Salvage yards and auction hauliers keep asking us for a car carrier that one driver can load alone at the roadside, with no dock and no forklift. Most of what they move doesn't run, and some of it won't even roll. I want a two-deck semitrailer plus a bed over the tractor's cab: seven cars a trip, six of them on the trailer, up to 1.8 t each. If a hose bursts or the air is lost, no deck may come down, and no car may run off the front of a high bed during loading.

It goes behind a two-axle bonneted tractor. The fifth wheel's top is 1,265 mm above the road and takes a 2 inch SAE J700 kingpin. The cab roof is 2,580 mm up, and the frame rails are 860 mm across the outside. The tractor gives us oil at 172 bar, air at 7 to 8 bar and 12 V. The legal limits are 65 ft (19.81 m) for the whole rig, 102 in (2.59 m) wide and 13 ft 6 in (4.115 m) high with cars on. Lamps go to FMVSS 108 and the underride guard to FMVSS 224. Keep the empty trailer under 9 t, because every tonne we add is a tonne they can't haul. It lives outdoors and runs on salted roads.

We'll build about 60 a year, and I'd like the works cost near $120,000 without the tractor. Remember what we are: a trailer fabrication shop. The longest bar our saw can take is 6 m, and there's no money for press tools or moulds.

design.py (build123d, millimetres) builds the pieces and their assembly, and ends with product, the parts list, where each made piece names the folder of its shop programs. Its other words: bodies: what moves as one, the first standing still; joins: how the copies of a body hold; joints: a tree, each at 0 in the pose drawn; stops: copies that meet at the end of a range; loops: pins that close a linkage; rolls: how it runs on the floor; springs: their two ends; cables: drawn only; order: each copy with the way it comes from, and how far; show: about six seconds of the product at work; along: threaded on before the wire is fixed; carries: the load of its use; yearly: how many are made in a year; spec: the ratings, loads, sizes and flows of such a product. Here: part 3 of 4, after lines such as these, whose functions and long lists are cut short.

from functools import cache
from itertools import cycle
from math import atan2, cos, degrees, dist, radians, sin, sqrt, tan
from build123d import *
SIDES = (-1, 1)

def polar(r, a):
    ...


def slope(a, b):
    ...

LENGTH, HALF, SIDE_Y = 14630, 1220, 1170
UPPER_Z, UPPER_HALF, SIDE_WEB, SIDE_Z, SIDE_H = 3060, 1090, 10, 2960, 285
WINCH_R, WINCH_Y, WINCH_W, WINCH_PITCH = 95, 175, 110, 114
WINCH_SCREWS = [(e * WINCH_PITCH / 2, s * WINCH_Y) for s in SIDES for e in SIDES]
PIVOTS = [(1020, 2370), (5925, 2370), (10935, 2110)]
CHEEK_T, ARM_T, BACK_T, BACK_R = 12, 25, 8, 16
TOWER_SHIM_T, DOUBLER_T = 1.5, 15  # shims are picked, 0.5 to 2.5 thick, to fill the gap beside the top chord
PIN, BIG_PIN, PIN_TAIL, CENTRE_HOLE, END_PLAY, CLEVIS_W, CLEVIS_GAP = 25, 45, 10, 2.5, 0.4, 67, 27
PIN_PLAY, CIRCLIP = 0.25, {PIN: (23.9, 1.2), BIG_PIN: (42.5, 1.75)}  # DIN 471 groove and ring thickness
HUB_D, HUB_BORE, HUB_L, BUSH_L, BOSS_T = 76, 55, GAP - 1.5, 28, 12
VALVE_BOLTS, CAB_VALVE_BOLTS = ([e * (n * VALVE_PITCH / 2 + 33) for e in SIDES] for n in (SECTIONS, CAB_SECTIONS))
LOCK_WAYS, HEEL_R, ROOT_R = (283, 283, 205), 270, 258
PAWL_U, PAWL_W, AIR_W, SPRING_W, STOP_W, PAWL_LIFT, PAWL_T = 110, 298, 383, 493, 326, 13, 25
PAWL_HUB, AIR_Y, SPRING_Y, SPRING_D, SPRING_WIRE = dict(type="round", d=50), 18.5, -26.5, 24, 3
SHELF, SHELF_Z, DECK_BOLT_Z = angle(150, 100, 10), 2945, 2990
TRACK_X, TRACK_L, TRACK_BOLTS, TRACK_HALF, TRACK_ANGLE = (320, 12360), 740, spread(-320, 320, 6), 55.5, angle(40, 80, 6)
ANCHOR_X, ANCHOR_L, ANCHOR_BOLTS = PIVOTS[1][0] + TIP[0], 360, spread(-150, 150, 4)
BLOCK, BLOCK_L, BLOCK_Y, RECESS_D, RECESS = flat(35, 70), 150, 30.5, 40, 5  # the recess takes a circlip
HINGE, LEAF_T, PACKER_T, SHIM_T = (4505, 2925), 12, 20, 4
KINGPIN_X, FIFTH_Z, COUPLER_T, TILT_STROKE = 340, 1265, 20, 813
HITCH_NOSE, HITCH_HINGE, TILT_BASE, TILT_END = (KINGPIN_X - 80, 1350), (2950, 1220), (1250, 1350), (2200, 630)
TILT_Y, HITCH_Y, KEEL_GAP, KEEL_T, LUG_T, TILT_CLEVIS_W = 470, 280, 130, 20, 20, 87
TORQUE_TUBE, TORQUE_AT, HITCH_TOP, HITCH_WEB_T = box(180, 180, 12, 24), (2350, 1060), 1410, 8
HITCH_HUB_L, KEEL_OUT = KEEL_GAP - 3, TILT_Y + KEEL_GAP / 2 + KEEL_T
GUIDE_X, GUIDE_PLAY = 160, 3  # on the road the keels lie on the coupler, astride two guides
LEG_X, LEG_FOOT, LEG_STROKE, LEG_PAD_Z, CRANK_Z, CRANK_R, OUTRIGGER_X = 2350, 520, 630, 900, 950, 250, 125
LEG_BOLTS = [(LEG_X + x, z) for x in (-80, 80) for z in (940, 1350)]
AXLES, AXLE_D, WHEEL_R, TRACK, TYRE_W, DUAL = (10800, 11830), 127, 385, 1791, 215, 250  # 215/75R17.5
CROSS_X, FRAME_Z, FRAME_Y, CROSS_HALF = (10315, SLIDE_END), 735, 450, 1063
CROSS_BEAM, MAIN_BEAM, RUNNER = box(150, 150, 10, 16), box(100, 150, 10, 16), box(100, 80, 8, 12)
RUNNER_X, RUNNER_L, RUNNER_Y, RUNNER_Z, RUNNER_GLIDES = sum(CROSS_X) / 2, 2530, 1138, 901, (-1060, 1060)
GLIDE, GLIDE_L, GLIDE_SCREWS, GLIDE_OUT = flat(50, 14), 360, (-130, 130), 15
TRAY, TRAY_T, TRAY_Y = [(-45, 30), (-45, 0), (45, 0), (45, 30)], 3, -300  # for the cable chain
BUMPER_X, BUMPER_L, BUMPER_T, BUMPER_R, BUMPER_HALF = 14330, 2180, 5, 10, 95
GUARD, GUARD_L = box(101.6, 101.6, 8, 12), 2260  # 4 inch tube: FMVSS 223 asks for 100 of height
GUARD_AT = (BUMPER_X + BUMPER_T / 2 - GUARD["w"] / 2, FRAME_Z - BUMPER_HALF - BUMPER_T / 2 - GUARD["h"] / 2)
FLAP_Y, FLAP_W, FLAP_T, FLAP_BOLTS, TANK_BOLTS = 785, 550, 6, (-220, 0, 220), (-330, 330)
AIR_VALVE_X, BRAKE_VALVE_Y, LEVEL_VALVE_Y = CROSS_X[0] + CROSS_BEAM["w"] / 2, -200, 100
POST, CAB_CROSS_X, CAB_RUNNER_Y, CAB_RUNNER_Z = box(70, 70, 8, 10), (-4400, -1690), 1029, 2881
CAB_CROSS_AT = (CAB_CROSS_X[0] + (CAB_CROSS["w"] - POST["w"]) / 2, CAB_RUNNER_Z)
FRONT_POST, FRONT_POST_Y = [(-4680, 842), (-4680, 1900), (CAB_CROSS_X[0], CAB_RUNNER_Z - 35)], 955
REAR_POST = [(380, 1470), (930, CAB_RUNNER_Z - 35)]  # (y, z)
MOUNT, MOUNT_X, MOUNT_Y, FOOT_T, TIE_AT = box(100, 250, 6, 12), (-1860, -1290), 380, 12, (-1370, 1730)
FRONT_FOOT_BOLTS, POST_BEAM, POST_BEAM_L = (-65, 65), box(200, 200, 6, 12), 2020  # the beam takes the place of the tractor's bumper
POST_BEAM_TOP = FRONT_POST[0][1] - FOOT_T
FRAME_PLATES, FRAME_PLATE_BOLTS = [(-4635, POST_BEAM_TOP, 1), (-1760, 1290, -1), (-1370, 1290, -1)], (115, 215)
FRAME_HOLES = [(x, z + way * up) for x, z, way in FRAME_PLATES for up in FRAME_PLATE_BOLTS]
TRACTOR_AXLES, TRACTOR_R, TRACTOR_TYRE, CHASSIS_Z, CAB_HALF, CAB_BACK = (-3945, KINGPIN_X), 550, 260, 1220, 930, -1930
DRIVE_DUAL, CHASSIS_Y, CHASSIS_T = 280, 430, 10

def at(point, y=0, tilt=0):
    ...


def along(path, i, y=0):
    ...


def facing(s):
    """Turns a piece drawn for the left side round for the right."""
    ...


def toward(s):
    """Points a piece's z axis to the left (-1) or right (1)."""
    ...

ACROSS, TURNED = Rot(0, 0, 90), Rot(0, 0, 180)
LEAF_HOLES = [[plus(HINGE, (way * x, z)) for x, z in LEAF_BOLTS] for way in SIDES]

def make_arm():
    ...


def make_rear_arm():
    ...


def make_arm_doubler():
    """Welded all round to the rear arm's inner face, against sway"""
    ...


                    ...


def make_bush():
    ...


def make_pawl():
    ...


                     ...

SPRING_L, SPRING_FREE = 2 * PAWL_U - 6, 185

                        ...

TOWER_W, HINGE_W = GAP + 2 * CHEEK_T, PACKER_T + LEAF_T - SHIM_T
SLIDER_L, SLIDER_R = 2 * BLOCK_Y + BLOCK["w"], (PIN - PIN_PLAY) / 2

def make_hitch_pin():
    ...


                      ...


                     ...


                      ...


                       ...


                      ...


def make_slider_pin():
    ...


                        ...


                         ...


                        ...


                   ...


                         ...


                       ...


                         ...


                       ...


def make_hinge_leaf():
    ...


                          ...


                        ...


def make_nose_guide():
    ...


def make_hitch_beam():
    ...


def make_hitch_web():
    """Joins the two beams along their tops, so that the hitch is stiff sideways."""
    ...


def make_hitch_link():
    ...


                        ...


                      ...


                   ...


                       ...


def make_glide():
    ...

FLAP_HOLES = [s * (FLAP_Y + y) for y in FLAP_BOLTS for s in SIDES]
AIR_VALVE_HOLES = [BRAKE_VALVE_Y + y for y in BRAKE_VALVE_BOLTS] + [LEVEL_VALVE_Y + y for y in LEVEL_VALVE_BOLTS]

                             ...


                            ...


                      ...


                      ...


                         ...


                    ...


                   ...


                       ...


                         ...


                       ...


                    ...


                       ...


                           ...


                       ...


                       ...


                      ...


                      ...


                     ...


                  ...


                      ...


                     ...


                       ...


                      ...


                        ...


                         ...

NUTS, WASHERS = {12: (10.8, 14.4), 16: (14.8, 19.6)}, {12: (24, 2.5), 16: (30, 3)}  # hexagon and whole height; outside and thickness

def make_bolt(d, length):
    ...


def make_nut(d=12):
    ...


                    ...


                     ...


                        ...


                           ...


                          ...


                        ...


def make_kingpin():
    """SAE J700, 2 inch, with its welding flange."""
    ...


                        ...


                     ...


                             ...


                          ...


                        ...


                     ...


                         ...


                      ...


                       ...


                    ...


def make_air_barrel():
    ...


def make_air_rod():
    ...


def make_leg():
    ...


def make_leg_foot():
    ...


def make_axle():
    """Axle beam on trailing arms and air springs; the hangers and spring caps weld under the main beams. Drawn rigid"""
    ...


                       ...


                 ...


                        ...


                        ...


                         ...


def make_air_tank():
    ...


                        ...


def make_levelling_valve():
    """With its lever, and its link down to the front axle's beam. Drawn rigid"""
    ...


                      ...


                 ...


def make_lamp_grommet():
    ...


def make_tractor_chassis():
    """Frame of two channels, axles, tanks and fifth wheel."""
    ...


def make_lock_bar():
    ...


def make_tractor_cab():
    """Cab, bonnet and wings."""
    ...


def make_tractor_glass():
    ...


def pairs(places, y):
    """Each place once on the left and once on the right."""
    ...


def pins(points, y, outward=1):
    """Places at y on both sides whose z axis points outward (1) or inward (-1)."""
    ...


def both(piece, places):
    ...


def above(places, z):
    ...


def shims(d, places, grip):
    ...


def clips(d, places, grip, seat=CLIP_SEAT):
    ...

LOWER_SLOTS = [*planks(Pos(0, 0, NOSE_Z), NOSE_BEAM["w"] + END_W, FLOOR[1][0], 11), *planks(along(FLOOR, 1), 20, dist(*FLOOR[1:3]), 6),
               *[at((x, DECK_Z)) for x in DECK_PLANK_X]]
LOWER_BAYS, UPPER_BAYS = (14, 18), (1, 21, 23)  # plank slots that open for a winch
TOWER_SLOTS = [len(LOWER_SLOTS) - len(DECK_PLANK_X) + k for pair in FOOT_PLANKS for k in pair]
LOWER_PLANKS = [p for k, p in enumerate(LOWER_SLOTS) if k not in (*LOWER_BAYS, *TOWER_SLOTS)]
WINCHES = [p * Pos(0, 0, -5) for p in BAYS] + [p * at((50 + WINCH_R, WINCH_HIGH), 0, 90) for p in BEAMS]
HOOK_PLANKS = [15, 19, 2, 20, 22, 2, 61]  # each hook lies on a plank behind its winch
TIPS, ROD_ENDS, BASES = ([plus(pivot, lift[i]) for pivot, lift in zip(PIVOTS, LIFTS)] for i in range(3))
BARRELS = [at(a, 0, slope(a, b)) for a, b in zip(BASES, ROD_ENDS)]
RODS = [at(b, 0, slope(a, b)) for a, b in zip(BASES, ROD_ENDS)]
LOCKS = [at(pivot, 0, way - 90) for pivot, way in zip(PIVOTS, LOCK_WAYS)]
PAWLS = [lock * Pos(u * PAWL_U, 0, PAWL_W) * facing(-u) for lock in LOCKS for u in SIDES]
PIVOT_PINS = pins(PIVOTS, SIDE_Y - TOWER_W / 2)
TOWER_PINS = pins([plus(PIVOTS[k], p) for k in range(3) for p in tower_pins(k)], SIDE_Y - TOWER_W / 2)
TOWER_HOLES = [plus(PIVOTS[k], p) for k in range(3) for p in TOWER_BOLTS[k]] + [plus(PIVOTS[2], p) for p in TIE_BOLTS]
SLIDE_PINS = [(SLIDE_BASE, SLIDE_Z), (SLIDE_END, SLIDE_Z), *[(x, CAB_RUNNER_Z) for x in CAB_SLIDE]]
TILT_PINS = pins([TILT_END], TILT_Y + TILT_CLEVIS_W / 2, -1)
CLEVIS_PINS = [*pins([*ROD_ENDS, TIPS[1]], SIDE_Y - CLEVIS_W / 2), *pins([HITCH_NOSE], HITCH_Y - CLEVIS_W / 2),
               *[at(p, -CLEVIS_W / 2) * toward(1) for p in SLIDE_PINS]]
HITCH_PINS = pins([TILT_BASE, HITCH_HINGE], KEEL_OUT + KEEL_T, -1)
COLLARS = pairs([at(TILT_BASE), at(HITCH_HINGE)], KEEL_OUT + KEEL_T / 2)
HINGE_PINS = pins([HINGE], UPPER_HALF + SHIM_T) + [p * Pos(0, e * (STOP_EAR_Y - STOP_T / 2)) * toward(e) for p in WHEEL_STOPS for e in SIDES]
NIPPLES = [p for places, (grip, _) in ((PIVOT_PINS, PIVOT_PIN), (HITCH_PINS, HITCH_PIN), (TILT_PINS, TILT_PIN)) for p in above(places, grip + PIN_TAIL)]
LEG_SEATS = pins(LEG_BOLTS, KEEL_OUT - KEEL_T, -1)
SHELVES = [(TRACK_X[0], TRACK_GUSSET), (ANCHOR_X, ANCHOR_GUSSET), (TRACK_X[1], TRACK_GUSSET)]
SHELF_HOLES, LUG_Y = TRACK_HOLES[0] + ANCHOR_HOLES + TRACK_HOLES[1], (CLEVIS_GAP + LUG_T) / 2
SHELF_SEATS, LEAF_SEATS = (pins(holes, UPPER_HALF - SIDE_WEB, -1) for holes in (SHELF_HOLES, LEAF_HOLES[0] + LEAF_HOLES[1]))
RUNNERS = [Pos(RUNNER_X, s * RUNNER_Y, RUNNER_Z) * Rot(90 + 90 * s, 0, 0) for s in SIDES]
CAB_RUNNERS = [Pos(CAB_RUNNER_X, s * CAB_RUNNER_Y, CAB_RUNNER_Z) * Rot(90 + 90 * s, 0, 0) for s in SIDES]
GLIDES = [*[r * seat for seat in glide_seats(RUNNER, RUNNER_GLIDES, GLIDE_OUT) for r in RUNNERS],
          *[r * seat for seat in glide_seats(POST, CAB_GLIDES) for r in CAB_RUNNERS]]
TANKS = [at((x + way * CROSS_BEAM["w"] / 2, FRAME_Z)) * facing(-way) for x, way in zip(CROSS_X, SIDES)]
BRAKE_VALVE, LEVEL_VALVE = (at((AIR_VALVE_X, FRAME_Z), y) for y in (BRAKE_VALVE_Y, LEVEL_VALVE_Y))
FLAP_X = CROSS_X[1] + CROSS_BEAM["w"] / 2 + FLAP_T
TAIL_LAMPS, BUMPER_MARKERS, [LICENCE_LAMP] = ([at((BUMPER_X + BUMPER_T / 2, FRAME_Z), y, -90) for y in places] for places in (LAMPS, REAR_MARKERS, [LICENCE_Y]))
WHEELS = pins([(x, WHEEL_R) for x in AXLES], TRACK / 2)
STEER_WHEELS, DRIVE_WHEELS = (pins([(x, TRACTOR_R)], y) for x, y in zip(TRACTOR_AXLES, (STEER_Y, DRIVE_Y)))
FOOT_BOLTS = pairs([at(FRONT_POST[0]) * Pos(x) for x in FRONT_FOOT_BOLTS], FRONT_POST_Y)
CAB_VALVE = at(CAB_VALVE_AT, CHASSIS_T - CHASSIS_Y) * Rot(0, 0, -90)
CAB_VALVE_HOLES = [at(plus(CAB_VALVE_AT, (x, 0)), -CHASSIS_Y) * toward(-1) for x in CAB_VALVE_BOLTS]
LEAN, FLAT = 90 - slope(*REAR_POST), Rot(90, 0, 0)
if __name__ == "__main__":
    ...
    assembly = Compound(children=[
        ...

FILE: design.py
        *both(make_bolt(16, 160), pins(TOWER_HOLES, SIDE_Y - TOWER_W / 2, -1)),  # Tower bolt
        *both(make_nut(16), pins(TOWER_HOLES, SIDE_Y + TOWER_W / 2)),  # Tower nut
        *both(make_arm(), pairs(map(at, PIVOTS[:2]), SIDE_Y)),  # Arm
        *both(make_rear_arm(), pairs([at(PIVOTS[2])], SIDE_Y)),  # Rear arm
        *both(make_arm_doubler(), pairs([at(PIVOTS[2])], SIDE_Y - (ARM_T + DOUBLER_T) / 2)),  # Arm doubler

        *both(make_arm_hub(), pins(PIVOTS, SIDE_Y - HUB_L / 2)),  # Arm hub
        *both(make_bush(), [at(p, s * SIDE_Y + e * HUB_L / 2) * toward(-e) for p in PIVOTS for e in SIDES for s in SIDES]),  # Bush
        *both(make_bush(), [at(HITCH_HINGE, s * TILT_Y + e * HITCH_HUB_L / 2) * toward(-e) for e in SIDES for s in SIDES]),  # Bush
        *both(make_lift_barrel(), pairs(BARRELS[:2], SIDE_Y)),  # Lift barrel
        *both(make_lift_rod(), pairs(RODS[:2], SIDE_Y)),  # Lift rod
        *both(make_rear_lift_barrel(), pairs(BARRELS[2:], SIDE_Y)),  # Rear lift barrel
        *both(make_rear_lift_rod(), pairs(RODS[2:], SIDE_Y)),  # Rear lift rod
        *both(make_pawl(), pairs(PAWLS, SIDE_Y)),  # Pawl
        *both(make_pawl_hub(), pairs([p * ACROSS for p in PAWLS], SIDE_Y)),  # Pawl hub
        *both(make_shoulder_screw(), pairs([p * Pos(u * PAWL_U, PAWL_T / 2, AIR_W) * toward(1) for p in LOCKS for u in SIDES],
                                           SIDE_Y)),  # Shoulder screw with thread lock
        *both(make_spring_post(), pairs([p * Pos(u * PAWL_U, SPRING_Y - SPRING_D / 2 - 1, SPRING_W) * toward(1) for p in LOCKS for u in SIDES],
                                        SIDE_Y)),  # Spring post
        *both(make_air_barrel(), pairs([p * Pos(-PAWL_U, AIR_Y, AIR_W) for p in LOCKS], SIDE_Y)),  # Air barrel
        *both(make_air_rod(), pairs([p * Pos(PAWL_U, AIR_Y, AIR_W) for p in LOCKS], SIDE_Y)),  # Air rod
        *both(make_lock_spring(), pairs([p * Pos(-SPRING_L / 2, SPRING_Y, SPRING_W) * Rot(0, 90, 0) for p in LOCKS], SIDE_Y)),  # Lock spring
        *both(make_pivot_pin(), PIVOT_PINS),  # Pivot pin
        *both(make_tower_pin(), TOWER_PINS),  # Tower pin
        *both(make_clevis_pin(), CLEVIS_PINS),  # Clevis pin
        *both(make_hitch_pin(), HITCH_PINS),  # Hitch pin
        *both(make_tilt_pin(), TILT_PINS),  # Tilt pin
        *both(make_grease_nipple(), NIPPLES),  # Grease nipple
        *both(make_hinge_pin(), HINGE_PINS),  # Hinge pin
        *shims(BIG_PIN, PIVOT_PINS, TOWER_W + BOSS_T),  # Pivot pin shim
        *shims(PIN, TOWER_PINS, TOWER_W),  # Tower pin shim
        *shims(PIN, CLEVIS_PINS, CLEVIS_W),  # Clevis pin shim
        *shims(BIG_PIN, TILT_PINS, TILT_CLEVIS_W),  # Tilt pin shim
        *shims(PIN, HINGE_PINS, HINGE_W),  # Hinge pin shim
        *clips(BIG_PIN, PIVOT_PINS, TOWER_W + BOSS_T),  # Pivot pin clip
        *clips(PIN, TOWER_PINS, TOWER_W),  # Tower pin clip
        *clips(PIN, CLEVIS_PINS, CLEVIS_W),  # Clevis pin clip
        *both(make_roll_pin(), [p * Rot(0, 90, 0) for p in COLLARS]),  # Roll pin
        *clips(BIG_PIN, TILT_PINS, TILT_CLEVIS_W),  # Tilt pin clip
        *clips(PIN, HINGE_PINS, HINGE_W),  # Hinge pin clip
        *both(make_slider_pin(), pins(TIPS[::2], SIDE_Y - SLIDER_L / 2)),  # Slider pin
        *both(make_slider_block(), [at(p, s * SIDE_Y + e * BLOCK_Y) * facing(e) for p in TIPS[::2] for e in SIDES for s in SIDES]),  # Slider block
        *clips(PIN, [at(p, s * SIDE_Y) * toward(e) for p in TIPS[::2] for s in SIDES for e in SIDES], SLIDER_L / 2 - RECESS, END_PLAY),  # Slider pin clip
        *both(make_track_shelf(), [at((x, SHELF_Z), s * UPPER_HALF) * facing(-s) for x in TRACK_X for s in SIDES]),  # Track shelf
        *both(make_anchor_shelf(), [at((ANCHOR_X, SHELF_Z), s * UPPER_HALF) * facing(-s) for s in SIDES]),  # Anchor shelf
        *both(make_track_angle(), [at((x, SHELF_Z - TRACK_ANGLE["h"]), s * SIDE_Y + e * TRACK_HALF) * facing(e)
                                   for x in TRACK_X for e in SIDES for s in SIDES]),  # Track angle
        *both(make_gusset(), [at((x + e * half, SHELF_Z + SHELF["wall"]), s * (UPPER_HALF + SHELF["wall"])) * Rot(0, 0, 90 * s)
                              for x, half in SHELVES for e in SIDES for s in SIDES]),  # Gusset
        *both(make_anchor_lug(), [at(TIPS[1], s * SIDE_Y + e * LUG_Y) for e in SIDES for s in SIDES]),  # Anchor lug
        *both(make_bolt(12, 40), pins(SHELF_HOLES, UPPER_HALF + SHELF["wall"])),  # Shelf bolt
        *both(make_washer(12), SHELF_SEATS),  # Shelf washer
        *both(make_nut(), above(SHELF_SEATS, WASHERS[12][1])),  # Shelf nut
        *both(make_hinge_packer(), pairs([at(HINGE) * TURNED], UPPER_HALF + PACKER_T / 2)),  # Hinge packer
        *both(make_hinge_shim(), pairs([at(HINGE)], UPPER_HALF + SHIM_T / 2)),  # Hinge shim
        *both(make_hinge_leaf(), pairs([at(HINGE) * TURNED], UPPER_HALF + PACKER_T + LEAF_T / 2)
              + pairs([at(HINGE)], UPPER_HALF + SHIM_T + LEAF_T / 2)),  # Hinge leaf
        *both(make_bolt(12, 65), pins(LEAF_HOLES[0], UPPER_HALF + PACKER_T + LEAF_T)),  # Packer bolt
        *both(make_bolt(12, 50), pins(LEAF_HOLES[1], UPPER_HALF + SHIM_T + LEAF_T)),  # Leaf bolt
        *both(make_washer(12), LEAF_SEATS),  # Leaf washer
        *both(make_nut(), above(LEAF_SEATS, WASHERS[12][1])),  # Leaf nut
        at((KINGPIN_X, FIFTH_Z + COUPLER_T / 2)) * FLAT * make_coupler_plate(),  # Coupler plate-1
        at((KINGPIN_X, FIFTH_Z)) * make_kingpin(),  # Kingpin-1
        *both(make_coupler_lug(), [at(HITCH_NOSE, s * HITCH_Y + e * LUG_Y) for e in SIDES for s in SIDES]),  # Coupler lug
        *both(make_nose_guide(), pairs([at((GUIDE_X, FIFTH_Z + COUPLER_T)) * ACROSS], TILT_Y)),  # Nose guide
        *both(make_hitch_beam(), pairs([Pos()], HITCH_Y)),  # Hitch beam
        Pos(0, 0, HITCH_TOP - 1.5 * HITCH_WEB_T) * FLAT * make_hitch_web(),  # Hitch web-1
        *both(make_hitch_link(), pairs([Pos()], TILT_Y)),  # Hitch link
        at(TORQUE_AT) * ACROSS * make_torque_tube(),  # Torque tube-1
        *both(make_hitch_hub(), pins([HITCH_HINGE], TILT_Y - HITCH_HUB_L / 2)),  # Hitch hub
        *both(make_tilt_barrel(), pairs([at(TILT_BASE, 0, slope(TILT_BASE, TILT_END))], TILT_Y)),  # Tilt barrel
        *both(make_tilt_rod(), pairs([at(TILT_END, 0, slope(TILT_BASE, TILT_END))], TILT_Y)),  # Tilt rod
        *both(make_leg(), [Pos(LEG_X, s * KEEL_OUT) * facing(-s) for s in SIDES]),  # Leg
        *both(make_leg_foot(), [Pos(LEG_X, s * KEEL_OUT) * facing(-s) for s in SIDES]),  # Leg foot
        *both(make_washer(16), LEG_SEATS),  # Leg washer
        *both(make_bolt(16, 40), above(LEG_SEATS, WASHERS[16][1])),  # Leg bolt with thread lock
        *both(make_runner(), RUNNERS),  # Runner
        *both(make_glide(), GLIDES),  # Glide
        *both(make_glide_screw(), [p * Pos(x, 0, GLIDE["h"] - 2.05) for p in GLIDES for x in GLIDE_SCREWS]),  # Glide screw with thread lock
        at((CROSS_X[0], FRAME_Z)) * Rot(0, 0, -90) * make_front_cross_beam(),  # Front cross beam-1
        at((CROSS_X[1], FRAME_Z)) * ACROSS * make_rear_cross_beam(),  # Rear cross beam-1
        *both(make_main_beam(), pairs([at((CROSS_X[0] + CROSS_BEAM["w"] / 2, FRAME_Z))], FRAME_Y)),  # Main beam
        *both(make_tail_beam(), pairs([at((CROSS_X[1] + CROSS_BEAM["w"] / 2, FRAME_Z))], FRAME_Y)),  # Tail beam
        *both(make_corner_plate(), pairs([at((x, FRAME_Z)) for x in CROSS_X], CROSS_HALF + ARM_T / 2)),  # Corner plate
        *both(make_rod_lug(), pairs([at(SLIDE_PINS[1])], LUG_Y)),  # Rod lug
        at((BUMPER_X, FRAME_Z)) * make_bumper(),  # Bumper-1
        at(GUARD_AT) * ACROSS * make_guard_tube(),  # Guard tube-1
        *both(make_guard_hanger(), pairs([at((GUARD_AT[0] - GUARD["w"] / 2, FRAME_Z - MAIN_BEAM["h"] / 2))], FRAME_Y)),  # Guard hanger
        at((RUNNER_X, FRAME_Z + (CROSS_BEAM["h"] + TRAY_T) / 2), TRAY_Y) * ACROSS * make_chain_tray(),  # Chain tray-1
        *both(make_lamp(), TAIL_LAMPS),  # Tail lamp
        *both(make_lamp_grommet(), TAIL_LAMPS),  # Lamp grommet
        *both(make_mudflap(), pairs([at((FLAP_X - FLAP_T / 2, FRAME_Z)) * ACROSS], FLAP_Y)),  # Mudflap
        *both(make_flap_strip(), pairs([at((FLAP_X + BUMPER_T / 2, FRAME_Z)) * ACROSS], FLAP_Y)),  # Flap strip
        *both(make_bolt(10, 25), [at((FLAP_X + BUMPER_T, FRAME_Z), y, -90) for y in FLAP_HOLES]),  # Flap bolt with thread lock
        *both(make_air_tank(), TANKS),  # Air tank
        *both(make_bolt(10, 20), [p * at((6, 0), y, -90) for p in TANKS for y in TANK_BOLTS]),  # Tank bolt with thread lock
        BRAKE_VALVE * make_brake_valve(),  # Brake valve-1
        LEVEL_VALVE * make_levelling_valve(),  # Levelling valve-1
        *both(make_bolt(10, 20), [at((AIR_VALVE_X + 6, FRAME_Z), y, -90) for y in AIR_VALVE_HOLES]),  # Air valve bolt with thread lock
        *both(make_axle(), [at((x, WHEEL_R)) for x in AXLES]),  # Axle
        *both(make_dual_wheel(), WHEELS),  # Dual wheel
        *both(make_tyre(), [p * Pos(0, 0, e * DUAL / 2) for p in WHEELS for e in SIDES]),  # Tyre
        at(SLIDE_PINS[0]) * make_slide_barrel(),  # Slide barrel-1
        at(SLIDE_PINS[1]) * make_slide_rod(),  # Slide rod-1
        *both(make_cab_runner(), CAB_RUNNERS),  # Cab runner
        at(CAB_CROSS_AT) * ACROSS * make_cab_cross_beam(),  # Cab cross beam-1
        *both(make_cab_base_lug(), pairs([at(SLIDE_PINS[2])], LUG_Y)),  # Cab base lug
        *both(make_lower_post(), pairs([along(FRONT_POST, 0)], FRONT_POST_Y)),  # Lower post
        *both(make_upper_post(), pairs([along(FRONT_POST, 1)], FRONT_POST_Y)),  # Upper post
        *both(make_front_foot(), pairs([at(FRONT_POST[0]) * Pos(0, 0, -FOOT_T / 2) * FLAT], FRONT_POST_Y)),  # Front foot
        *both(make_rear_post(), [Pos(CAB_CROSS_X[1]) * Rot(0, 0, 90 * s) * along(REAR_POST, 0) for s in SIDES]),  # Rear post
        *both(make_post_head(), pairs([at((CAB_CROSS_X[1], CAB_RUNNER_Z)) * ACROSS], CAB_RUNNER_Y - 90)),  # Post head

        *both(make_post_web(), [Pos(CAB_CROSS_X[1], s * MOUNT_Y, REAR_POST[0][1]) * Rot(-s * LEAN, 0, 0) * Pos(0, s * (35 + BACK_T / 2))
                                for s in SIDES]),  # Post web
        *both(make_mount(), pairs([at((MOUNT_X[0], CHASSIS_Z))], MOUNT_Y)),  # Mount
        at((FRONT_POST[0][0], POST_BEAM_TOP)) * ACROSS * make_post_beam(),  # Post beam-1
        *both(make_frame_plate(), pairs([at((x, z), 0, 90 - 90 * way) for x, z, way in FRAME_PLATES], CHASSIS_Y + FOOT_T / 2)),  # Frame plate
        *both(make_bolt(16, 50), pins(FRAME_HOLES, CHASSIS_Y + FOOT_T)),  # Frame bolt
        *both(make_nut(16), pins(FRAME_HOLES, CHASSIS_Y - CHASSIS_T, -1)),  # Frame nut
        *both(make_tie_plate(), pairs([at(TIE_AT)], MOUNT_Y - 30)),  # Tie plate
        at(TIE_AT) * ACROSS * make_tie_tube(),  # Tie tube-1
        *both(make_bolt(12, 40), FOOT_BOLTS),  # Foot bolt
        *both(make_nut(), [p * Pos(0, 0, -FOOT_T - POST_BEAM["wall"]) * Rot(180, 0, 0) for p in FOOT_BOLTS]),  # Foot nut
        CAB_VALVE * make_cab_valve(),  # Cab valve-1
        *both(make_bolt(12, 40), [CAB_VALVE * at((-8, 0), y, 90) for y in CAB_VALVE_BOLTS]),  # Cab valve bolt

        *both(make_nut(), CAB_VALVE_HOLES),  # Cab valve nut
        at(SLIDE_PINS[2]) * make_cab_barrel(),  # Cab barrel-1
        at(SLIDE_PINS[3]) * make_cab_rod(),  # Cab rod-1
        Pos() * make_tractor_chassis(),  # Tractor chassis-1
        Pos() * make_tractor_cab(),  # Tractor cab-1
        Pos() * make_tractor_glass(),  # Tractor glass-1
        *both(make_steer_wheel(), STEER_WHEELS),  # Steer wheel
        *both(make_drive_wheel(), DRIVE_WHEELS),  # Drive wheel
        *both(make_tractor_tyre(), STEER_WHEELS + [p * Pos(0, 0, e * DRIVE_DUAL / 2) for p in DRIVE_WHEELS for e in SIDES]),  # Tractor tyre
        at((KINGPIN_X, FIFTH_Z)) * make_lock_bar(),  # Lock bar-1
    ])

ALU, SHEET_ALU, STEEL, PIN_STEEL = "aluminium 6061-T6", "aluminium 5052-H32", "structural steel S355", "alloy steel 42CrMo4"
HARD_PLATE = "wear steel 450 HB"
MADE = {
    (ALU, "aluminium"): """Lower plank, Upper plank, Short plank, Lower end plate, Upper end plate, Cab end plate, Nose rail, Step rail, Middle rail,
        Tail rail, Front rail, Rear rail, Cab rail, Rail ramp, Nose chord, Slope chord, Bottom chord, Nose top chord, Step top chord,
        Middle top chord, Rear top chord, Tail top chord, Kerb, First diagonal, Second diagonal, Diagonal, Front web, Middle web, Rear web,
        Tail plate, Nose beam, Hinge beam, Anchor beam, Slide lug, Inner keel, Outer keel, Left front side rail, Right front side rail,
        Left middle side rail, Right middle side rail, Left tail side rail, Right tail side rail, Cab side rail, Cab slide lug, Winch beam,
        Upper edge bar, Lower edge bar, Tail rib, Nose packer, Strap end, Tower plank, Long ramp, Tail horn, Stop lug, Pin collar, Outrigger,
        Cylinder support""",
    (SHEET_ALU, "aluminium"): "Winch strap",
    (STEEL, "white paint"): """Front cheek, Middle cheek, Rear cheek, Front tower back, Middle tower back, Rear tower back, Pivot boss, Tie spacer,
        Arm hub, Pawl hub, Track shelf, Anchor shelf, Track angle, Gusset, Anchor lug, Hinge packer, Hinge shim, Hinge leaf, Coupler plate,
        Coupler lug, Hitch beam, Hitch link, Torque tube, Hitch hub, Runner, Front cross beam, Rear cross beam, Main beam, Tail beam, Corner plate,
        Rod lug, Bumper, Flap strip, Cab runner, Cab cross beam, Cab base lug, Lower post, Upper post, Front foot, Rear post, Post head, Post web,
        Mount, Tie plate, Tie tube, Post beam, Frame plate, Middle inner cheek, Rear inner cheek, Tower foot, Tower knee, Arm doubler, Hitch web,
        Nose guide, Guard tube, Guard hanger, Chain tray, Slide stop, Stop flap, Stop ear""",
    ("galvanised steel DX51D", "zinc steel"): "Tower shim, Rear tower shim",
    (HARD_PLATE, "white paint"): "Arm, Rear arm, Pawl",
    (PIN_STEEL, "zinc steel"): "Pivot pin, Tilt pin, Tower pin, Clevis pin, Hitch pin, Hinge pin, Slider pin",
    ("phosphor bronze", "bronze"): "Bush",
    ("PA6", "black plastic"): "Glide, Slider block",
    ("rubber NR", "black rubber"): "Mudflap",
    ("stainless steel 304", "stainless steel"): "Lock spring",
}
WINCH_SCREW, FLAP_BOLT, TANK_BOLT, AIR_VALVE_BOLT, GLIDE_SCREW, LEG_BOLT, STOP_BOLT, SOCKET_SCREW, SHOULDER_SCREW, SWITCH_SCREW = (
    name + " with thread lock"
    for name in ("Winch screw", "Flap bolt", "Tank bolt", "Air valve bolt", "Glide screw", "Leg bolt", "Stop bolt", "Socket screw", "Shoulder screw",
                 "Switch screw"))
STANDARD = {"ISO4017 M12x30": WINCH_SCREW, "ISO4017 M12x40": "Shelf bolt, Foot bolt, Cab valve bolt", "ISO4017 M12x50": "Leaf bolt",
            "ISO4017 M12x55": "Valve bolt", "ISO4017 M12x65": "Packer bolt", "ISO4017 M16x40": f"{LEG_BOLT}, {STOP_BOLT}", "ISO4017 M16x50": "Frame bolt",
            "ISO4017 M16x100": "Plank bolt", "ISO4017 M10x20": f"{TANK_BOLT}, {AIR_VALVE_BOLT}", "ISO4017 M10x25": FLAP_BOLT, "ISO4017 M8x25": SOCKET_SCREW,
            "ISO4017 M8x20": SWITCH_SCREW,
            "ISO10642 M8x20": GLIDE_SCREW, "ISO7040 M12": "Shelf nut, Leaf nut, Valve nut, Foot nut, Cab valve nut",
            "ISO7040 M16": "Tower nut, Plank nut, Ring nut, Frame nut", "ISO7089 M12": "Shelf washer, Leaf washer, Winch washer",
            "ISO7089 M16": "Plank washer, Ring washer, Leg washer"}


def listed(names):
    return [name.strip() for name in names.split(",")]


def unit(bought, material="steel", **parts):
    """The parts of a bought unit, each with its finish and its mass in kg."""
    return {name.replace("_", " "): {"bought": bought, "material": "rubber" if "rubber" in finish else "glass" if finish == "clear" else material,
                                     "finish": finish, "grams": kg * 1000}
            for name, (finish, kg) in parts.items()}


DARK, WHITE, CHROME, ZINC, RUBBER = "dark grey paint", "white paint", "chrome", "zinc steel", "black rubber"
PIECES = {
    **{name: {"folder": name.lower().replace(" ", "_"), "material": material, "finish": finish}
       for (material, finish), names in MADE.items() for name in listed(names)},
    **{name: {"bought": size, "finish": "zinc flake steel"} for size, names in STANDARD.items() for name in listed(names)},
    **{name + " clip": {"bought": f"DIN 471 circlip {d}x{CIRCLIP[d][1]}", "material": "stainless spring steel 301",
                        "finish": "stainless steel", "flexible": True}
       for d, names in ((PIN, "Tower pin, Clevis pin, Hinge pin, Slider pin"), (BIG_PIN, "Pivot pin, Tilt pin")) for name in listed(names)},
    **{name + " shim": {"bought": f"DIN 988 shim rings {d}x{d + 10}", "material": "steel", "finish": ZINC}
       for d, names in ((PIN, "Tower pin, Clevis pin, Hinge pin"), (BIG_PIN, "Pivot pin, Tilt pin")) for name in listed(names)},
    **unit("ISO 8746 round-head grooved pin 6x40", Spring_post=(ZINC, 0.01)),
    **unit("ISO 8752 spring pin 8x90", "stainless steel", Roll_pin=("stainless steel", 0.02)),
    **unit("ISO 4014 hexagon bolt M16x160, 8.8", Tower_bolt=("zinc flake steel", 0.29)),
    **unit("swivel lashing ring 20 kN with M16 stud", Lashing_ring=(ZINC, 0.5)),
    **unit("11-section solenoid valve bank 172 bar with port reliefs and three air valves, 12 V radio control", Valve_bank=(DARK, 24)),
    **unit("2-section solenoid valve bank 172 bar with power beyond and 110 bar port reliefs for the slide, 12 V radio control", Cab_valve=(DARK, 6)),
    **unit("ISO 7379 shoulder screw 12x12 M10", Shoulder_screw_with_thread_lock=(ZINC, 0.04)),
    **unit("DIN 71412 A grease nipple M8x1", Grease_nipple=(ZINC, 0.005)),
    **unit("hydraulic worm winch 35.6 kN 46:1", Winch=(DARK, 26), Winch_drum=(ZINC, 14)),
    **unit("forged winch hook 10 mm", Hook=(DARK, 0.6)),
    # In a pair the left cylinder's rod side feeds the smaller right one, so both move alike; the two are drawn the same
    **unit("hydraulic actuator 102 x 406 (left) or 95 x 406 (right), rephasing, with load-holding valve, 172 bar",
           Lift_barrel=(DARK, 19), Lift_rod=(CHROME, 7)),
    **unit("hydraulic actuator 127 x 406 (left) or 121 x 406 (right), rephasing, with load-holding valve, 172 bar",
           Rear_lift_barrel=(DARK, 27), Rear_lift_rod=(CHROME, 9)),
    **unit("hydraulic actuator 102 x 813 with load-holding valve, 172 bar", Tilt_barrel=(DARK, 28), Tilt_rod=(CHROME, 19)),
    **unit("hydraulic actuator 102 x 3200 with load-holding valves both ways, 172 bar", Slide_barrel=(DARK, 75), Slide_rod=(CHROME, 128)),
    **unit("hydraulic actuator 76 x 813 with load-holding valves both ways, 110 bar", Cab_barrel=(DARK, 19), Cab_rod=(CHROME, 11)),
    **unit("air cylinder 44 x 40, 8 bar", "stainless steel", Air_barrel=("stainless steel", 0.5), Air_rod=(CHROME, 0.2)),
    **unit("landing leg, self-locking screw actuator 630", Leg=(DARK, 24), Leg_foot=(DARK, 14)),
    **unit("SAE J700 weld-in kingpin 2 inch", Kingpin=(WHITE, 5)),
    **unit("braked air-ride axle 80 kN, bump stop at 85 mm, with dual 215/75R17.5 tyres on 17.5 x 6.75 wheels",
           Axle=(DARK, 240), Dual_wheel=(WHITE, 85), Tyre=(RUBBER, 30)),
    **unit("air tank 20 l, 10 bar", Air_tank=(DARK, 9)),
    **unit("trailer ABS relay valve 4S/2M with spring-brake control, 10 bar, 12 V", Brake_valve=(DARK, 5)),
    **unit("air-spring levelling valve with protection valve, lever and link, 10 bar", Levelling_valve=(DARK, 1)),
    **unit("4 inch grommet stop, turn and tail lamp 12 V 3 W", "PC", Tail_lamp=("#c0281e plastic", 0.2), Lamp_grommet=(RUBBER, 0.06)),
    **unit("3/4 inch amber marker lamp in its grommet 12 V 0.5 W", "rubber", Amber_marker_lamp=("#f09a1a plastic", 0.015)),
    **unit("3/4 inch red marker lamp in its grommet 12 V 0.5 W", "rubber", Red_marker_lamp=("#c0281e plastic", 0.015)),
    **unit("3/4 inch white licence lamp in its hooded grommet 12 V 0.5 W", "rubber", Licence_lamp=("white plastic", 0.015)),
    **unit("SAE J560 seven-pole trailer socket 12 V", "PA6-GF30", Socket=("black plastic", 0.2)),
    **unit("sealed limit switch with hinged roller lever and normally closed contact, 12 V", Tail_switch=(DARK, 0.3)),
    **unit("4x2 tractor with fifth wheel, oil pump and air supply", Tractor_chassis=(DARK, 3600), Tractor_cab=(WHITE, 900), Tractor_glass=("clear", 40),
           Steer_wheel=(WHITE, 70), Drive_wheel=(WHITE, 120), Tractor_tyre=(RUBBER, 55), Lock_bar=(ZINC, 1.3)),
}


def tapped(holes, depth, d=12, pitch=1.75, male=False):
    return [{"male": male, "d": d, "pitch": pitch, "from": list(point), "to": list(Vector(point) + Vector(way) * depth)} for point, way in holes]


PIECES["Winch"]["threads"] = tapped([((x, y, WINCH_R), (0, 0, -1)) for x, y in WINCH_SCREWS], 26)
PIECES["Leg"]["threads"] = tapped([((x - LEG_X, 0, z), (0, 1, 0)) for x, z in LEG_BOLTS], 20, 16, 2)
PIECES["Tower bolt"]["threads"] = tapped([((0, 0, -116), (0, 0, -1))], 44, 16, 2, male=True)
PIECES["Lashing ring"]["threads"] = tapped([((0, 0, 0), (0, 0, -1))], 35, 16, 2, male=True)
PIECES[SHOULDER_SCREW]["threads"] = tapped([((0, 0, 0), (0, 0, -1))], 16, 10, 1.5, male=True)
PIECES["Grease nipple"]["threads"] = tapped([((0, 0, 0), (0, 0, -1))], 5.5, 8, 1, male=True)


def c(piece, n=2, lot=0):
    """The names of n copies of a piece: the first n, or a later lot of n."""
    return [f"{piece}-{n * lot + k + 1}" for k in range(n)]


def twos(names):
    return [copy for name in listed(names) for copy in c(name)]


def join(many, hosts, how="weld"):
    """Joins each of many to the hosts in turn, so left meets left and right meets right."""
    return [[a, b, how] for a, b in zip(many, cycle(hosts))]


def put(copies, way, travel=400):
    return [{"put": copies, "from": way, "travel": travel}]


def each(copies, way, travel=400):
    return [step for copy in copies for step in put([copy], way, travel)]


def sideways(copies, outward=1, travel=200):
    """Left and right copies, each from its own side (1) or from the middle (-1)."""
    return [step for k, s in enumerate(SIDES) for step in put(copies[k::2], [0, s * outward, 0], travel)]


def group(name, steps, way, travel=400):
    return [{"group": name, "steps": steps}, {"put": ["@" + name], "from": way, "travel": travel}]


def inside(steps):
    return [copy for step in steps for copy in (inside(step["steps"]) if "group" in step else step["put"]) if copy[0] != "@"]


def clipped(piece, n=2, lot=0, outward=1):
    return [step for ring in (" shim", " clip") for step in sideways(c(piece + ring, n, lot), outward, 15)]


def pinned(piece, n=2, lot=0, outward=-1, travel=200):
    return sideways(c(piece, n, lot), outward, travel) + clipped(piece, n, lot, -outward)


def xyz(point, y=0):
    return [point[0], y, point[1]]


UP, DOWN, FRONT, BACK, LEFT, RIGHT = [0, 0, 1], [0, 0, -1], [-1, 0, 0], [1, 0, 0], [0, -1, 0], [0, 1, 0]
LIGHT, HEAVY = iter(c("Lower plank", len(LOWER_PLANKS))), iter(c("Tower plank", 4))
LOWER = [next(HEAVY if k in TOWER_SLOTS else LIGHT) for k in range(len(LOWER_SLOTS)) if k not in LOWER_BAYS]
FRONT_PLANKS, REAR_PLANKS, CAB_PLANKS = (c("Upper plank", 75)[a:b] for a, b in ((0, 19), (19, 60), (60, 75)))
SIDE_RAILS = {part: [f"{side} {part} side rail-1" for side in ("Left", "Right")] for part in ("front", "middle", "tail")}
TOP_CHORDS = twos("Nose top chord, Step top chord, Middle top chord, Rear top chord, Tail top chord")
BOTTOM_CHORDS, DIAGONAL_BARS = twos("Nose chord, Slope chord") + c("Bottom chord", 4), twos("First diagonal, Second diagonal") + c("Diagonal", 20)
WEBS, LOWER_RAILS = twos("Front web, Middle web, Rear web"), twos("Nose rail, Step rail, Middle rail, Tail rail")
STATIONS, KEELS = ("Front", "Middle", "Rear"), twos("Inner keel, Outer keel")
INNER_CHEEKS, OUTER_CHEEKS = twos("Front cheek, Middle inner cheek, Rear inner cheek"), c("Front cheek", 2, 1) + twos("Middle cheek, Rear cheek")
BACKS, SHIMS = twos("Front tower back, Middle tower back, Rear tower back"), c("Tower shim", 8) + c("Rear tower shim", 4)
ARMS, LIFT_BARRELS, LIFT_RODS = (c(name, 4) + c("Rear " + name.lower()) for name in ("Arm", "Lift barrel", "Lift rod"))
BAY_PLANKS = [LOWER[13:15], LOWER[16:18], FRONT_PLANKS[:2], REAR_PLANKS[:2], REAR_PLANKS[1:3]]


def both_ends(many, hosts):
    return [[a, b, "weld"] for a in many for b in hosts]


# All welds are MIG seams, aluminium to aluminium and steel to steel.
JOINS = [
    *join(BOTTOM_CHORDS[2:], BOTTOM_CHORDS), *join(TOP_CHORDS[2:], TOP_CHORDS), *join(WEBS[2:], WEBS), *join(LOWER_RAILS[2:], LOWER_RAILS),
    *join(BOTTOM_CHORDS[:4] + TOP_CHORDS[:4], WEBS[:2]), *join(BOTTOM_CHORDS[4:6] + TOP_CHORDS[4:6], WEBS[2:4]),
    *join(BOTTOM_CHORDS[6:] + TOP_CHORDS[6:] + c("Kerb"), WEBS[4:]), *join(TOP_CHORDS[8:] + c("Tail plate"), c("Kerb")),
    *join(c("Tail plate"), BOTTOM_CHORDS[6:]),
    *join(DIAGONAL_BARS, 2 * BOTTOM_CHORDS[2:4] + 7 * BOTTOM_CHORDS[4:6] + 3 * BOTTOM_CHORDS[6:]),
    *join(DIAGONAL_BARS, 2 * TOP_CHORDS[2:4] + 6 * TOP_CHORDS[4:6] + 4 * TOP_CHORDS[6:8]),
    *join(DIAGONAL_BARS, 2 * WEBS[:2] + 7 * WEBS[2:4] + 3 * WEBS[4:]), *join(c("Nose packer"), BOTTOM_CHORDS), *join(c("Nose packer"), TOP_CHORDS),
    *both_ends(LOWER[:16] + ["Lower end plate-1"], WEBS[:2]), *both_ends(LOWER[16:37], WEBS[2:4]), *both_ends(LOWER[37:] + ["Lower end plate-2"], WEBS[4:]),
    *join(c("Short plank", 10), WEBS[:4] + SIDE_RAILS["front"] + 2 * SIDE_RAILS["middle"]),
    *join(c("Short plank", 10), LOWER_RAILS[2:6] + c("Front rail") + 2 * c("Rear rail")),
    *both_ends(["Nose beam-1"], BOTTOM_CHORDS[:2] + KEELS + ["Lower end plate-1"]), *both_ends(["Hinge beam-1"], BOTTOM_CHORDS[2:4] + KEELS),
    *both_ends(["Anchor beam-1"], BOTTOM_CHORDS[4:6] + c("Slide lug")), *both_ends(LOWER[4:11:2], KEELS),
    *both_ends(LOWER[0:11:5], LOWER_RAILS[:2]), *both_ends(LOWER[11:16:2], LOWER_RAILS[2:4]),
    *both_ends(LOWER[17:38:5], LOWER_RAILS[4:6]), *both_ends(LOWER[39:59:4], LOWER_RAILS[6:]),
    *both_ends(FRONT_PLANKS + c("Upper end plate"), SIDE_RAILS["front"]), *both_ends(REAR_PLANKS[:24] + ["Upper end plate-3"], SIDE_RAILS["middle"]),
    *both_ends(REAR_PLANKS[24:-1], SIDE_RAILS["tail"]), *join(SIDE_RAILS["tail"], SIDE_RAILS["middle"]),
    *join(c("Tail horn"), SIDE_RAILS["tail"]), *both_ends([REAR_PLANKS[-1], "Upper end plate-4"], c("Tail horn")),
    *join(c("Pin collar", 4) + c("Outrigger", 4), c("Outer keel")), *join(c("Outrigger", 4), WEBS[:2]),
    *join(c("Outrigger", 4), 2 * [LOWER[8]] + 2 * [LOWER[9]]), ["Cylinder support-1", LOWER[39], "weld"],
    *join(c("Stop lug", 8), 4 * ["Upper end plate-1"] + 4 * ["Cab end plate-1"]),
    *[weld for n, flap in enumerate(c("Stop flap", 4)) for weld in join(c("Stop ear", 2, n), [flap])],
    *both_ends(CAB_PLANKS + c("Cab end plate"), c("Cab side rail")), *both_ends(FRONT_PLANKS[1:18:4], c("Front rail")),
    *both_ends(REAR_PLANKS[1:19:4], c("Rear rail")), *both_ends(REAR_PLANKS[21:40:4], c("Rear rail", 2, 1)), *join(c("Rear rail", 2, 1), c("Rear rail")),
    *both_ends(CAB_PLANKS[1:14:4], c("Cab rail")), *join(c("Cab slide lug"), [CAB_PLANKS[7]]),
    *join(c("Lower end plate") + c("Upper end plate", 4) + c("Cab end plate"),
          [deck[end] for deck in (LOWER, FRONT_PLANKS, REAR_PLANKS, CAB_PLANKS) for end in (0, -1)]),
    *join(c("Upper edge bar", 5) + ["Lower edge bar-1"], c("Upper end plate", 3) + c("Cab end plate") + ["Lower end plate-2"]),
    *both_ends(c("Upper edge bar"), SIDE_RAILS["front"]), *both_ends(["Upper edge bar-3"], SIDE_RAILS["middle"]),
    *both_ends(c("Upper edge bar", 5)[3:], c("Cab side rail")), *both_ends(["Lower edge bar-1"], WEBS[4:]),
    *both_ends(c("Tail rib", 4), ["Upper end plate-4", *REAR_PLANKS[-2:]]), *join(c("Strap end", 10), c("Winch strap", 10)),
    *join(c("Rail ramp", 4), twos("Front rail, Rear rail")), *join(c("Long ramp", 8), LOWER_RAILS[6:] + c("Front rail") + c("Rear rail", 2, 1) + c("Cab rail")),
    *[weld for k, beside in enumerate(BAY_PLANKS) for weld in both_ends(c("Winch strap", 2, k) + c("Strap end", 2, k), beside)],
    *both_ends(["Winch beam-1"], LOWER_RAILS[:2] + ["Lower end plate-1"]), *both_ends(["Winch beam-2"], c("Cab rail") + ["Cab end plate-1"]),
    *join(INNER_CHEEKS, BACKS), *join(OUTER_CHEEKS[:4], BACKS), *join(c("Tie spacer", 4), INNER_CHEEKS[4:]), *join(c("Pivot boss", 6), OUTER_CHEEKS),
    *join(c("Tower foot", 4), INNER_CHEEKS[2:]), *join(c("Tower knee", 8), 2 * INNER_CHEEKS[2:4] + 2 * INNER_CHEEKS[4:]),
    *join(c("Tower knee", 8), 2 * c("Tower foot") + 2 * c("Tower foot", 2, 1)),
    *join(c("Arm doubler"), ARMS[4:]), *join(c("Arm doubler"), c("Arm hub", 2, 2)),
    *join(c("Arm hub", 6), ARMS), *join(c("Pawl hub", 12), c("Pawl", 12)),
    *join(c("Track angle", 8), 2 * c("Track shelf") + 2 * c("Track shelf", 2, 1)), *join(c("Anchor lug", 4), c("Anchor shelf")),
    *join(c("Gusset", 12), 2 * c("Track shelf") + 2 * c("Anchor shelf") + 2 * c("Track shelf", 2, 1)),
    *join(c("Coupler lug", 4) + c("Nose guide") + ["Kingpin-1"], ["Coupler plate-1"]), *join(c("Hitch beam"), ["Hitch web-1"]),
    *join(twos("Hitch beam, Hitch link"), ["Torque tube-1"]), *join(c("Hitch hub"), c("Hitch link")),
    *both_ends(c("Main beam"), ["Front cross beam-1", "Rear cross beam-1", *c("Axle")]), *both_ends(c("Tail beam"), ["Rear cross beam-1", "Bumper-1"]),
    *join(c("Guard hanger") + ["Bumper-1"], ["Guard tube-1"]), *join(c("Guard hanger"), c("Tail beam")),
    *join(["Front cross beam-1", "Rear cross beam-1"], ["Chain tray-1"]),
    *join(c("Corner plate", 4), c("Runner")), *join(c("Corner plate"), ["Front cross beam-1"]),
    *join(c("Corner plate", 2, 1) + c("Rod lug"), ["Rear cross beam-1"]),
    *join(twos("Cab runner, Upper post, Cab base lug"), ["Cab cross beam-1"]), *join(twos("Upper post, Front foot"), c("Lower post")),
    *join(twos("Post head, Post web, Mount"), c("Rear post")), *join(c("Post head"), c("Cab runner")), *join(twos("Tie plate, Post web"), c("Mount")),
    *join(c("Tie plate"), ["Tie tube-1"]), *join(c("Frame plate", 6), 2 * ["Post beam-1"] + 2 * c("Mount")),
    *join(c("Bush", 16), [copy for k in range(3) for copy in 2 * c("Arm hub", 2, k)] + 2 * c("Hitch hub"), "press"),
    *join(c("Roll pin", 4), c("Pin collar", 4), "press"), *join(c("Roll pin", 4), c("Hitch pin", 4), "press"),
    *join(c("Amber marker lamp", 7), WEBS[:4] + 2 * ["Nose beam-1"] + ["Tail plate-1"], "press"),
    *join(c("Red marker lamp", 7) + ["Licence lamp-1"], c("Tail plate") + 6 * ["Bumper-1"], "press"),
    *join(c("Spring post", 12), c("Pawl", 12), "press"), *join(c("Lamp grommet", 4), ["Bumper-1"], "snap"),
    *[snap for piece, n in (("Pivot pin", 6), ("Tower pin", 24), ("Clevis pin", 14), ("Tilt pin", 2), ("Hinge pin", 10))
      for snap in join(c(piece + " clip", n), c(piece, n), "snap")],
    *[[clip, f"Slider pin-{k // 2 + 1}", "snap"] for k, clip in enumerate(c("Slider pin clip", 8))],
    *join(c("Hook", 7), [f"{'Lower' if k in (0, 1, 5) else 'Upper'} plank-{n + 1}" for k, n in enumerate(HOOK_PLANKS)], "rests"),
]


# ---- Order of assembly ----
def truss(k):
    out = [0, SIDES[k], 0]
    return each((BOTTOM_CHORDS + WEBS + c("Kerb") + TOP_CHORDS + c("Tail plate"))[k::2], out, 200) + put((DIAGONAL_BARS + c("Nose packer"))[k::2], out, 200)


def winch(k):
    pad = list(WINCHES[k].z_axis.direction)
    return [*put([f"Winch-{k + 1}", f"Winch drum-{k + 1}"], [-v for v in pad], 250), *put(c("Winch washer", 4, k), pad, 140),
            *put(c(WINCH_SCREW, 4, k), pad, 140), *put([f"Hook-{k + 1}"], UP, 200)]


def glides(lot):
    """Top, bottom and side glides of a pair of runners, with their screws."""
    return [step for n in range(12 * lot, 12 * lot + 12) for way in [list(GLIDES[n].z_axis.direction)]
            for step in put([f"Glide-{n + 1}"], way, 40) + put(c(GLIDE_SCREW, 2, n), way, 40)]


def bolted(bolts, nuts, outward=1, washers=()):
    return sideways(bolts, outward, 170) + (sideways(washers, -outward, 40) if washers else []) + sideways(nuts, -outward, 40)

def shelf_bolts(first, last):
    bolts, washers, nuts = (c(f"Shelf {piece}", last)[first:] for piece in ("bolt", "washer", "nut"))
    return bolted(bolts, nuts, washers=washers)


def rings(first, last):
    bolts, washers, nuts = (c(piece, last)[first:] for piece in ("Lashing ring", "Ring washer", "Ring nut"))
    return bolted(bolts, nuts, washers=washers)


def wheel_stops(lot):
    return [*put(c("Stop lug", 4, lot), UP),
            *[step for n in (2 * lot, 2 * lot + 1) for step in [*group(f"stop {n + 1}", put([f"Stop flap-{n + 1}"], UP) + put(c("Stop ear", 2, n), UP), [1, 0, 1]),
                                                               *pinned("Hinge pin", 2, n + 1, -1, 60)]]]


def lock(k, side):
    a, b, n = 4 * k + side + 1, 4 * k + side + 3, 2 * k + side + 1
    return [*put([f"Pawl-{a}", f"Pawl-{b}"], UP), *put([f"Pawl hub-{a}", f"Pawl hub-{b}", f"Spring post-{a}", f"Spring post-{b}"], LEFT, 120),
            *put([f"Air barrel-{n}", f"Air rod-{n}"], RIGHT, 100), *put([f"{SHOULDER_SCREW}-{a}", f"{SHOULDER_SCREW}-{b}"], RIGHT, 100),
            *put([f"Lock spring-{n}"], xyz(polar(1, LOCK_WAYS[k])), 100)]


def arm_group(k, side):
    n = 2 * k + side + 1
    doubler = put([f"Arm doubler-{side + 1}"], [0, -SIDES[side], 0]) if k == 2 else []
    return [*put([ARMS[n - 1]], UP), *doubler, *put([f"Arm hub-{n}"], LEFT, 120), *put([f"Bush-{4 * k + side + 1}"], LEFT, 60),
            *put([f"Bush-{4 * k + side + 3}"], RIGHT, 60)]


def tower(k, side):
    """A tower is shimmed and bolted, and each thing that goes into it is pinned at once."""
    n, out, inward = 2 * k + side + 1, [0, SIDES[side], 0], [0, -SIDES[side], 0]
    inner, outer = put([INNER_CHEEKS[n - 1]], UP) + put([BACKS[n - 1]], out), put([OUTER_CHEEKS[n - 1]], out) + put([f"Pivot boss-{n}"], out)
    cylinder, shims, pin_names = [LIFT_BARRELS[n - 1], LIFT_RODS[n - 1]], SHIMS[4 * k:4 * k + 4][side::2], c("Tower pin", 8, k)[side::2]
    bolts, nuts = (c(piece, 64)[20 * k:20 * k + (24 if k == 2 else 20)][side::2] for piece in ("Tower bolt", "Tower nut"))
    lock_pins, base_pin, pivot_pin, rod_pin = (put(copies, inward, 200) for copies in (pin_names[:3], pin_names[3:], [f"Pivot pin-{n}"], [f"Clevis pin-{n}"]))
    fixing = put(bolts, inward, 170) + put(nuts, out, 40)
    if k:
        inner += put([f"Tower foot-{n - 2}"], DOWN) + put(c("Tower knee", 4, k - 1)[side::2], inward)
        fixing += [step for piece, way in (("bolt", UP), ("washer", DOWN), ("nut", DOWN)) for step in put(c(f"Plank {piece}", 8, k - 1)[side::2], way, 110)]
    if k < 2:
        return [*group(f"tower {n}", inner + outer, UP), *put(shims, FRONT, 600), *fixing, *group(f"lock {n}", lock(k, side), FRONT, 700), *lock_pins,
                *group(f"arm {n}", arm_group(k, side), xyz(polar(1, LOCK_WAYS[k] - 180)), 600), *pivot_pin,
                {"put": cylinder, "path": [[-83, 0, -56], [-400, 0, 0]]}, *base_pin, *rod_pin]
    return [*group(f"tower {n}", inner + put(c("Tie spacer", 4)[side::2], out), UP), *put(shims, DOWN, 100), *put(cylinder, out), *base_pin,
            *group(f"arm {n}", arm_group(k, side), [0.6, 0, 0.8], 700), *pivot_pin, *rod_pin, *group(f"lock {n}", lock(k, side), out), *lock_pins,
            *group(f"cheek {n}", outer, out), *fixing]


def shelf_group(name, n, k, side, below):
    return put([f"{name} shelf-{n}"], UP) + put(c("Gusset", 4, k)[side::2], UP) + put(below[side::2], DOWN)

LOWER_BED = [*truss(0), *put(["Nose beam-1", "Anchor beam-1", *c("Outrigger", 4)[::2]], RIGHT), *put(KEELS, BACK), *put(c("Outrigger", 4)[1::2], RIGHT),
             *put(["Hinge beam-1"], DOWN), *put(c("Slide lug"), BACK),
             *put(LOWER + c("Short plank", 4), RIGHT), *put(c("Lower end plate"), RIGHT), *put(["Lower edge bar-1"], DOWN),
             *group("right truss", truss(1), RIGHT), *sideways(c("Pin collar", 4), 1, 40), *put(["Cylinder support-1"], DOWN),
             *each(LOWER_RAILS[::-1], UP), *put(c("Long ramp") + c("Winch strap", 4) + ["Winch beam-1"], UP), *put(c("Strap end", 4), UP)]
FRONT_DECK = [*put(SIDE_RAILS["front"][:1], UP), *put(FRONT_PLANKS + c("Short plank", 2, 2), RIGHT),
              *put(c("Upper end plate"), RIGHT), *put(c("Upper edge bar"), RIGHT), *put(SIDE_RAILS["front"][1:], RIGHT),
              *put(c("Front rail"), UP), *put(c("Rail ramp") + c("Long ramp", 2, 1) + c("Winch strap", 2, 2), UP), *put(c("Strap end", 2, 2), UP),
              *wheel_stops(0), *winch(2),
              *sideways(c("Hinge packer")), *sideways(c("Hinge leaf")), *bolted(c("Packer bolt", 8), c("Leaf nut", 8), washers=c("Leaf washer", 8))]
REAR_DECK = [*each([SIDE_RAILS["middle"][0], SIDE_RAILS["tail"][0], "Tail horn-1"], UP), *put(REAR_PLANKS + c("Short plank", 10)[6:], RIGHT),
             *put(c("Upper end plate", 2, 1), RIGHT), *put(["Upper edge bar-3"], RIGHT), *put(c("Tail rib", 4), DOWN),
             *each([SIDE_RAILS["middle"][1], SIDE_RAILS["tail"][1], "Tail horn-2"], RIGHT), *each(c("Rear rail", 4), UP),
             *put(c("Rail ramp", 2, 1) + c("Long ramp", 2, 2) + c("Winch strap", 10)[6:], UP), *put(c("Strap end", 10)[6:], UP), *rings(8, 12),
             *winch(3), *winch(4), *sideways(c("Hinge shim")), *sideways(c("Hinge leaf", 2, 1)),
             *bolted(c("Leaf bolt", 8), c("Leaf nut", 8, 1), washers=c("Leaf washer", 8, 1)),
             *[step for side, s in enumerate(SIDES)
               for step in group(f"anchor {side + 1}", shelf_group("Anchor", side + 1, 1, side, c("Anchor lug", 4)), [0, s, 0])],
             *shelf_bolts(12, 20)]
TRACKS = [[*[step for side in (0, 1) for n in [2 * k + side + 1]
             for step in group(f"track {n}", shelf_group("Track", n, 2 * k, side, c("Track angle", 4, k)), [SIDES[k], 0, 0], 900)],
           *shelf_bolts(20 * k, 20 * k + 12)] for k in (0, 1)]
UNDERCARRIAGE = [*put(c("Main beam"), UP), *put(["Front cross beam-1", "Rear cross beam-1"], UP),
                 *put(c("Tail beam") + c("Rod lug") + ["Chain tray-1"], UP), *put(["Bumper-1"], BACK), *put(["Guard tube-1"], DOWN), *put(c("Guard hanger"), DOWN),
                 *sideways(c("Corner plate", 4)), *sideways(c("Runner")),
                 *[step for k in (0, 1) for step in put([f"Axle-{k + 1}", *c("Dual wheel", 2, k), *c("Tyre", 4, k)], DOWN)], *glides(0),
                 *put(["Air tank-1"], FRONT), *put(c(TANK_BOLT), FRONT, 40), *put(["Air tank-2"], BACK), *put(c(TANK_BOLT, 2, 1), BACK, 40),
                 *put(["Brake valve-1"], DOWN), *put(["Levelling valve-1"], UP), *put(c(AIR_VALVE_BOLT, 4), BACK, 40),
                 *put(c("Mudflap"), BACK), *put(c("Flap strip"), BACK), *put(c(FLAP_BOLT, 6), BACK, 40),
                 *[step for lamp in zip(c("Tail lamp", 4), c("Lamp grommet", 4)) for step in put(list(lamp), BACK, 60)],
                 *put(c("Red marker lamp", 7)[2:] + ["Licence lamp-1"], BACK, 30)]
HITCH = [*put(["Torque tube-1"], UP), *sideways(c("Hitch beam"), 1, 300), *put(["Hitch web-1"], UP), *sideways(c("Hitch link")), *sideways(c("Hitch hub"), -1),
         *put(c("Bush", 2, 6), LEFT, 60), *put(c("Bush", 2, 7), RIGHT, 60)]
COUPLER = [*put(["Coupler plate-1"], UP), *put(["Kingpin-1", *c("Coupler lug", 4), *c("Nose guide")], UP)]
CAB_FRAME = [*put(["Cab cross beam-1"], UP), *sideways(c("Cab runner")), *put(c("Cab base lug"), BACK), *put(c("Post head"), UP),
             *put(twos("Upper post, Rear post"), DOWN), *put(twos("Lower post, Mount"), DOWN), *put(c("Front foot"), DOWN), *sideways(c("Frame plate", 6)[2:]),
             *sideways(c("Post web")), *put(c("Tie plate"), BACK), *put(["Tie tube-1"], UP), *glides(1)]
CAB_DECK_STEPS = [*put(["Cab side rail-1"], UP), *put(CAB_PLANKS, RIGHT), *put(c("Cab end plate"), RIGHT), *put(c("Upper edge bar", 5)[3:], RIGHT),
                  *put(["Cab side rail-2"], RIGHT), *put(c("Cab rail"), UP),
                  *put(c("Cab slide lug"), DOWN), *put(c("Long ramp", 2, 3) + ["Winch beam-2"], UP), *wheel_stops(1), *winch(6)]
TRACTOR = ["Tractor chassis-1", "Tractor cab-1", "Tractor glass-1", "Lock bar-1", *twos("Steer wheel, Drive wheel"), *c("Tractor tyre", 6)]


def centre_pin(n):
    return put([f"Clevis pin-{n}"], LEFT, 120) + each([f"Clevis pin shim-{n}", f"Clevis pin clip-{n}"], RIGHT, 15)
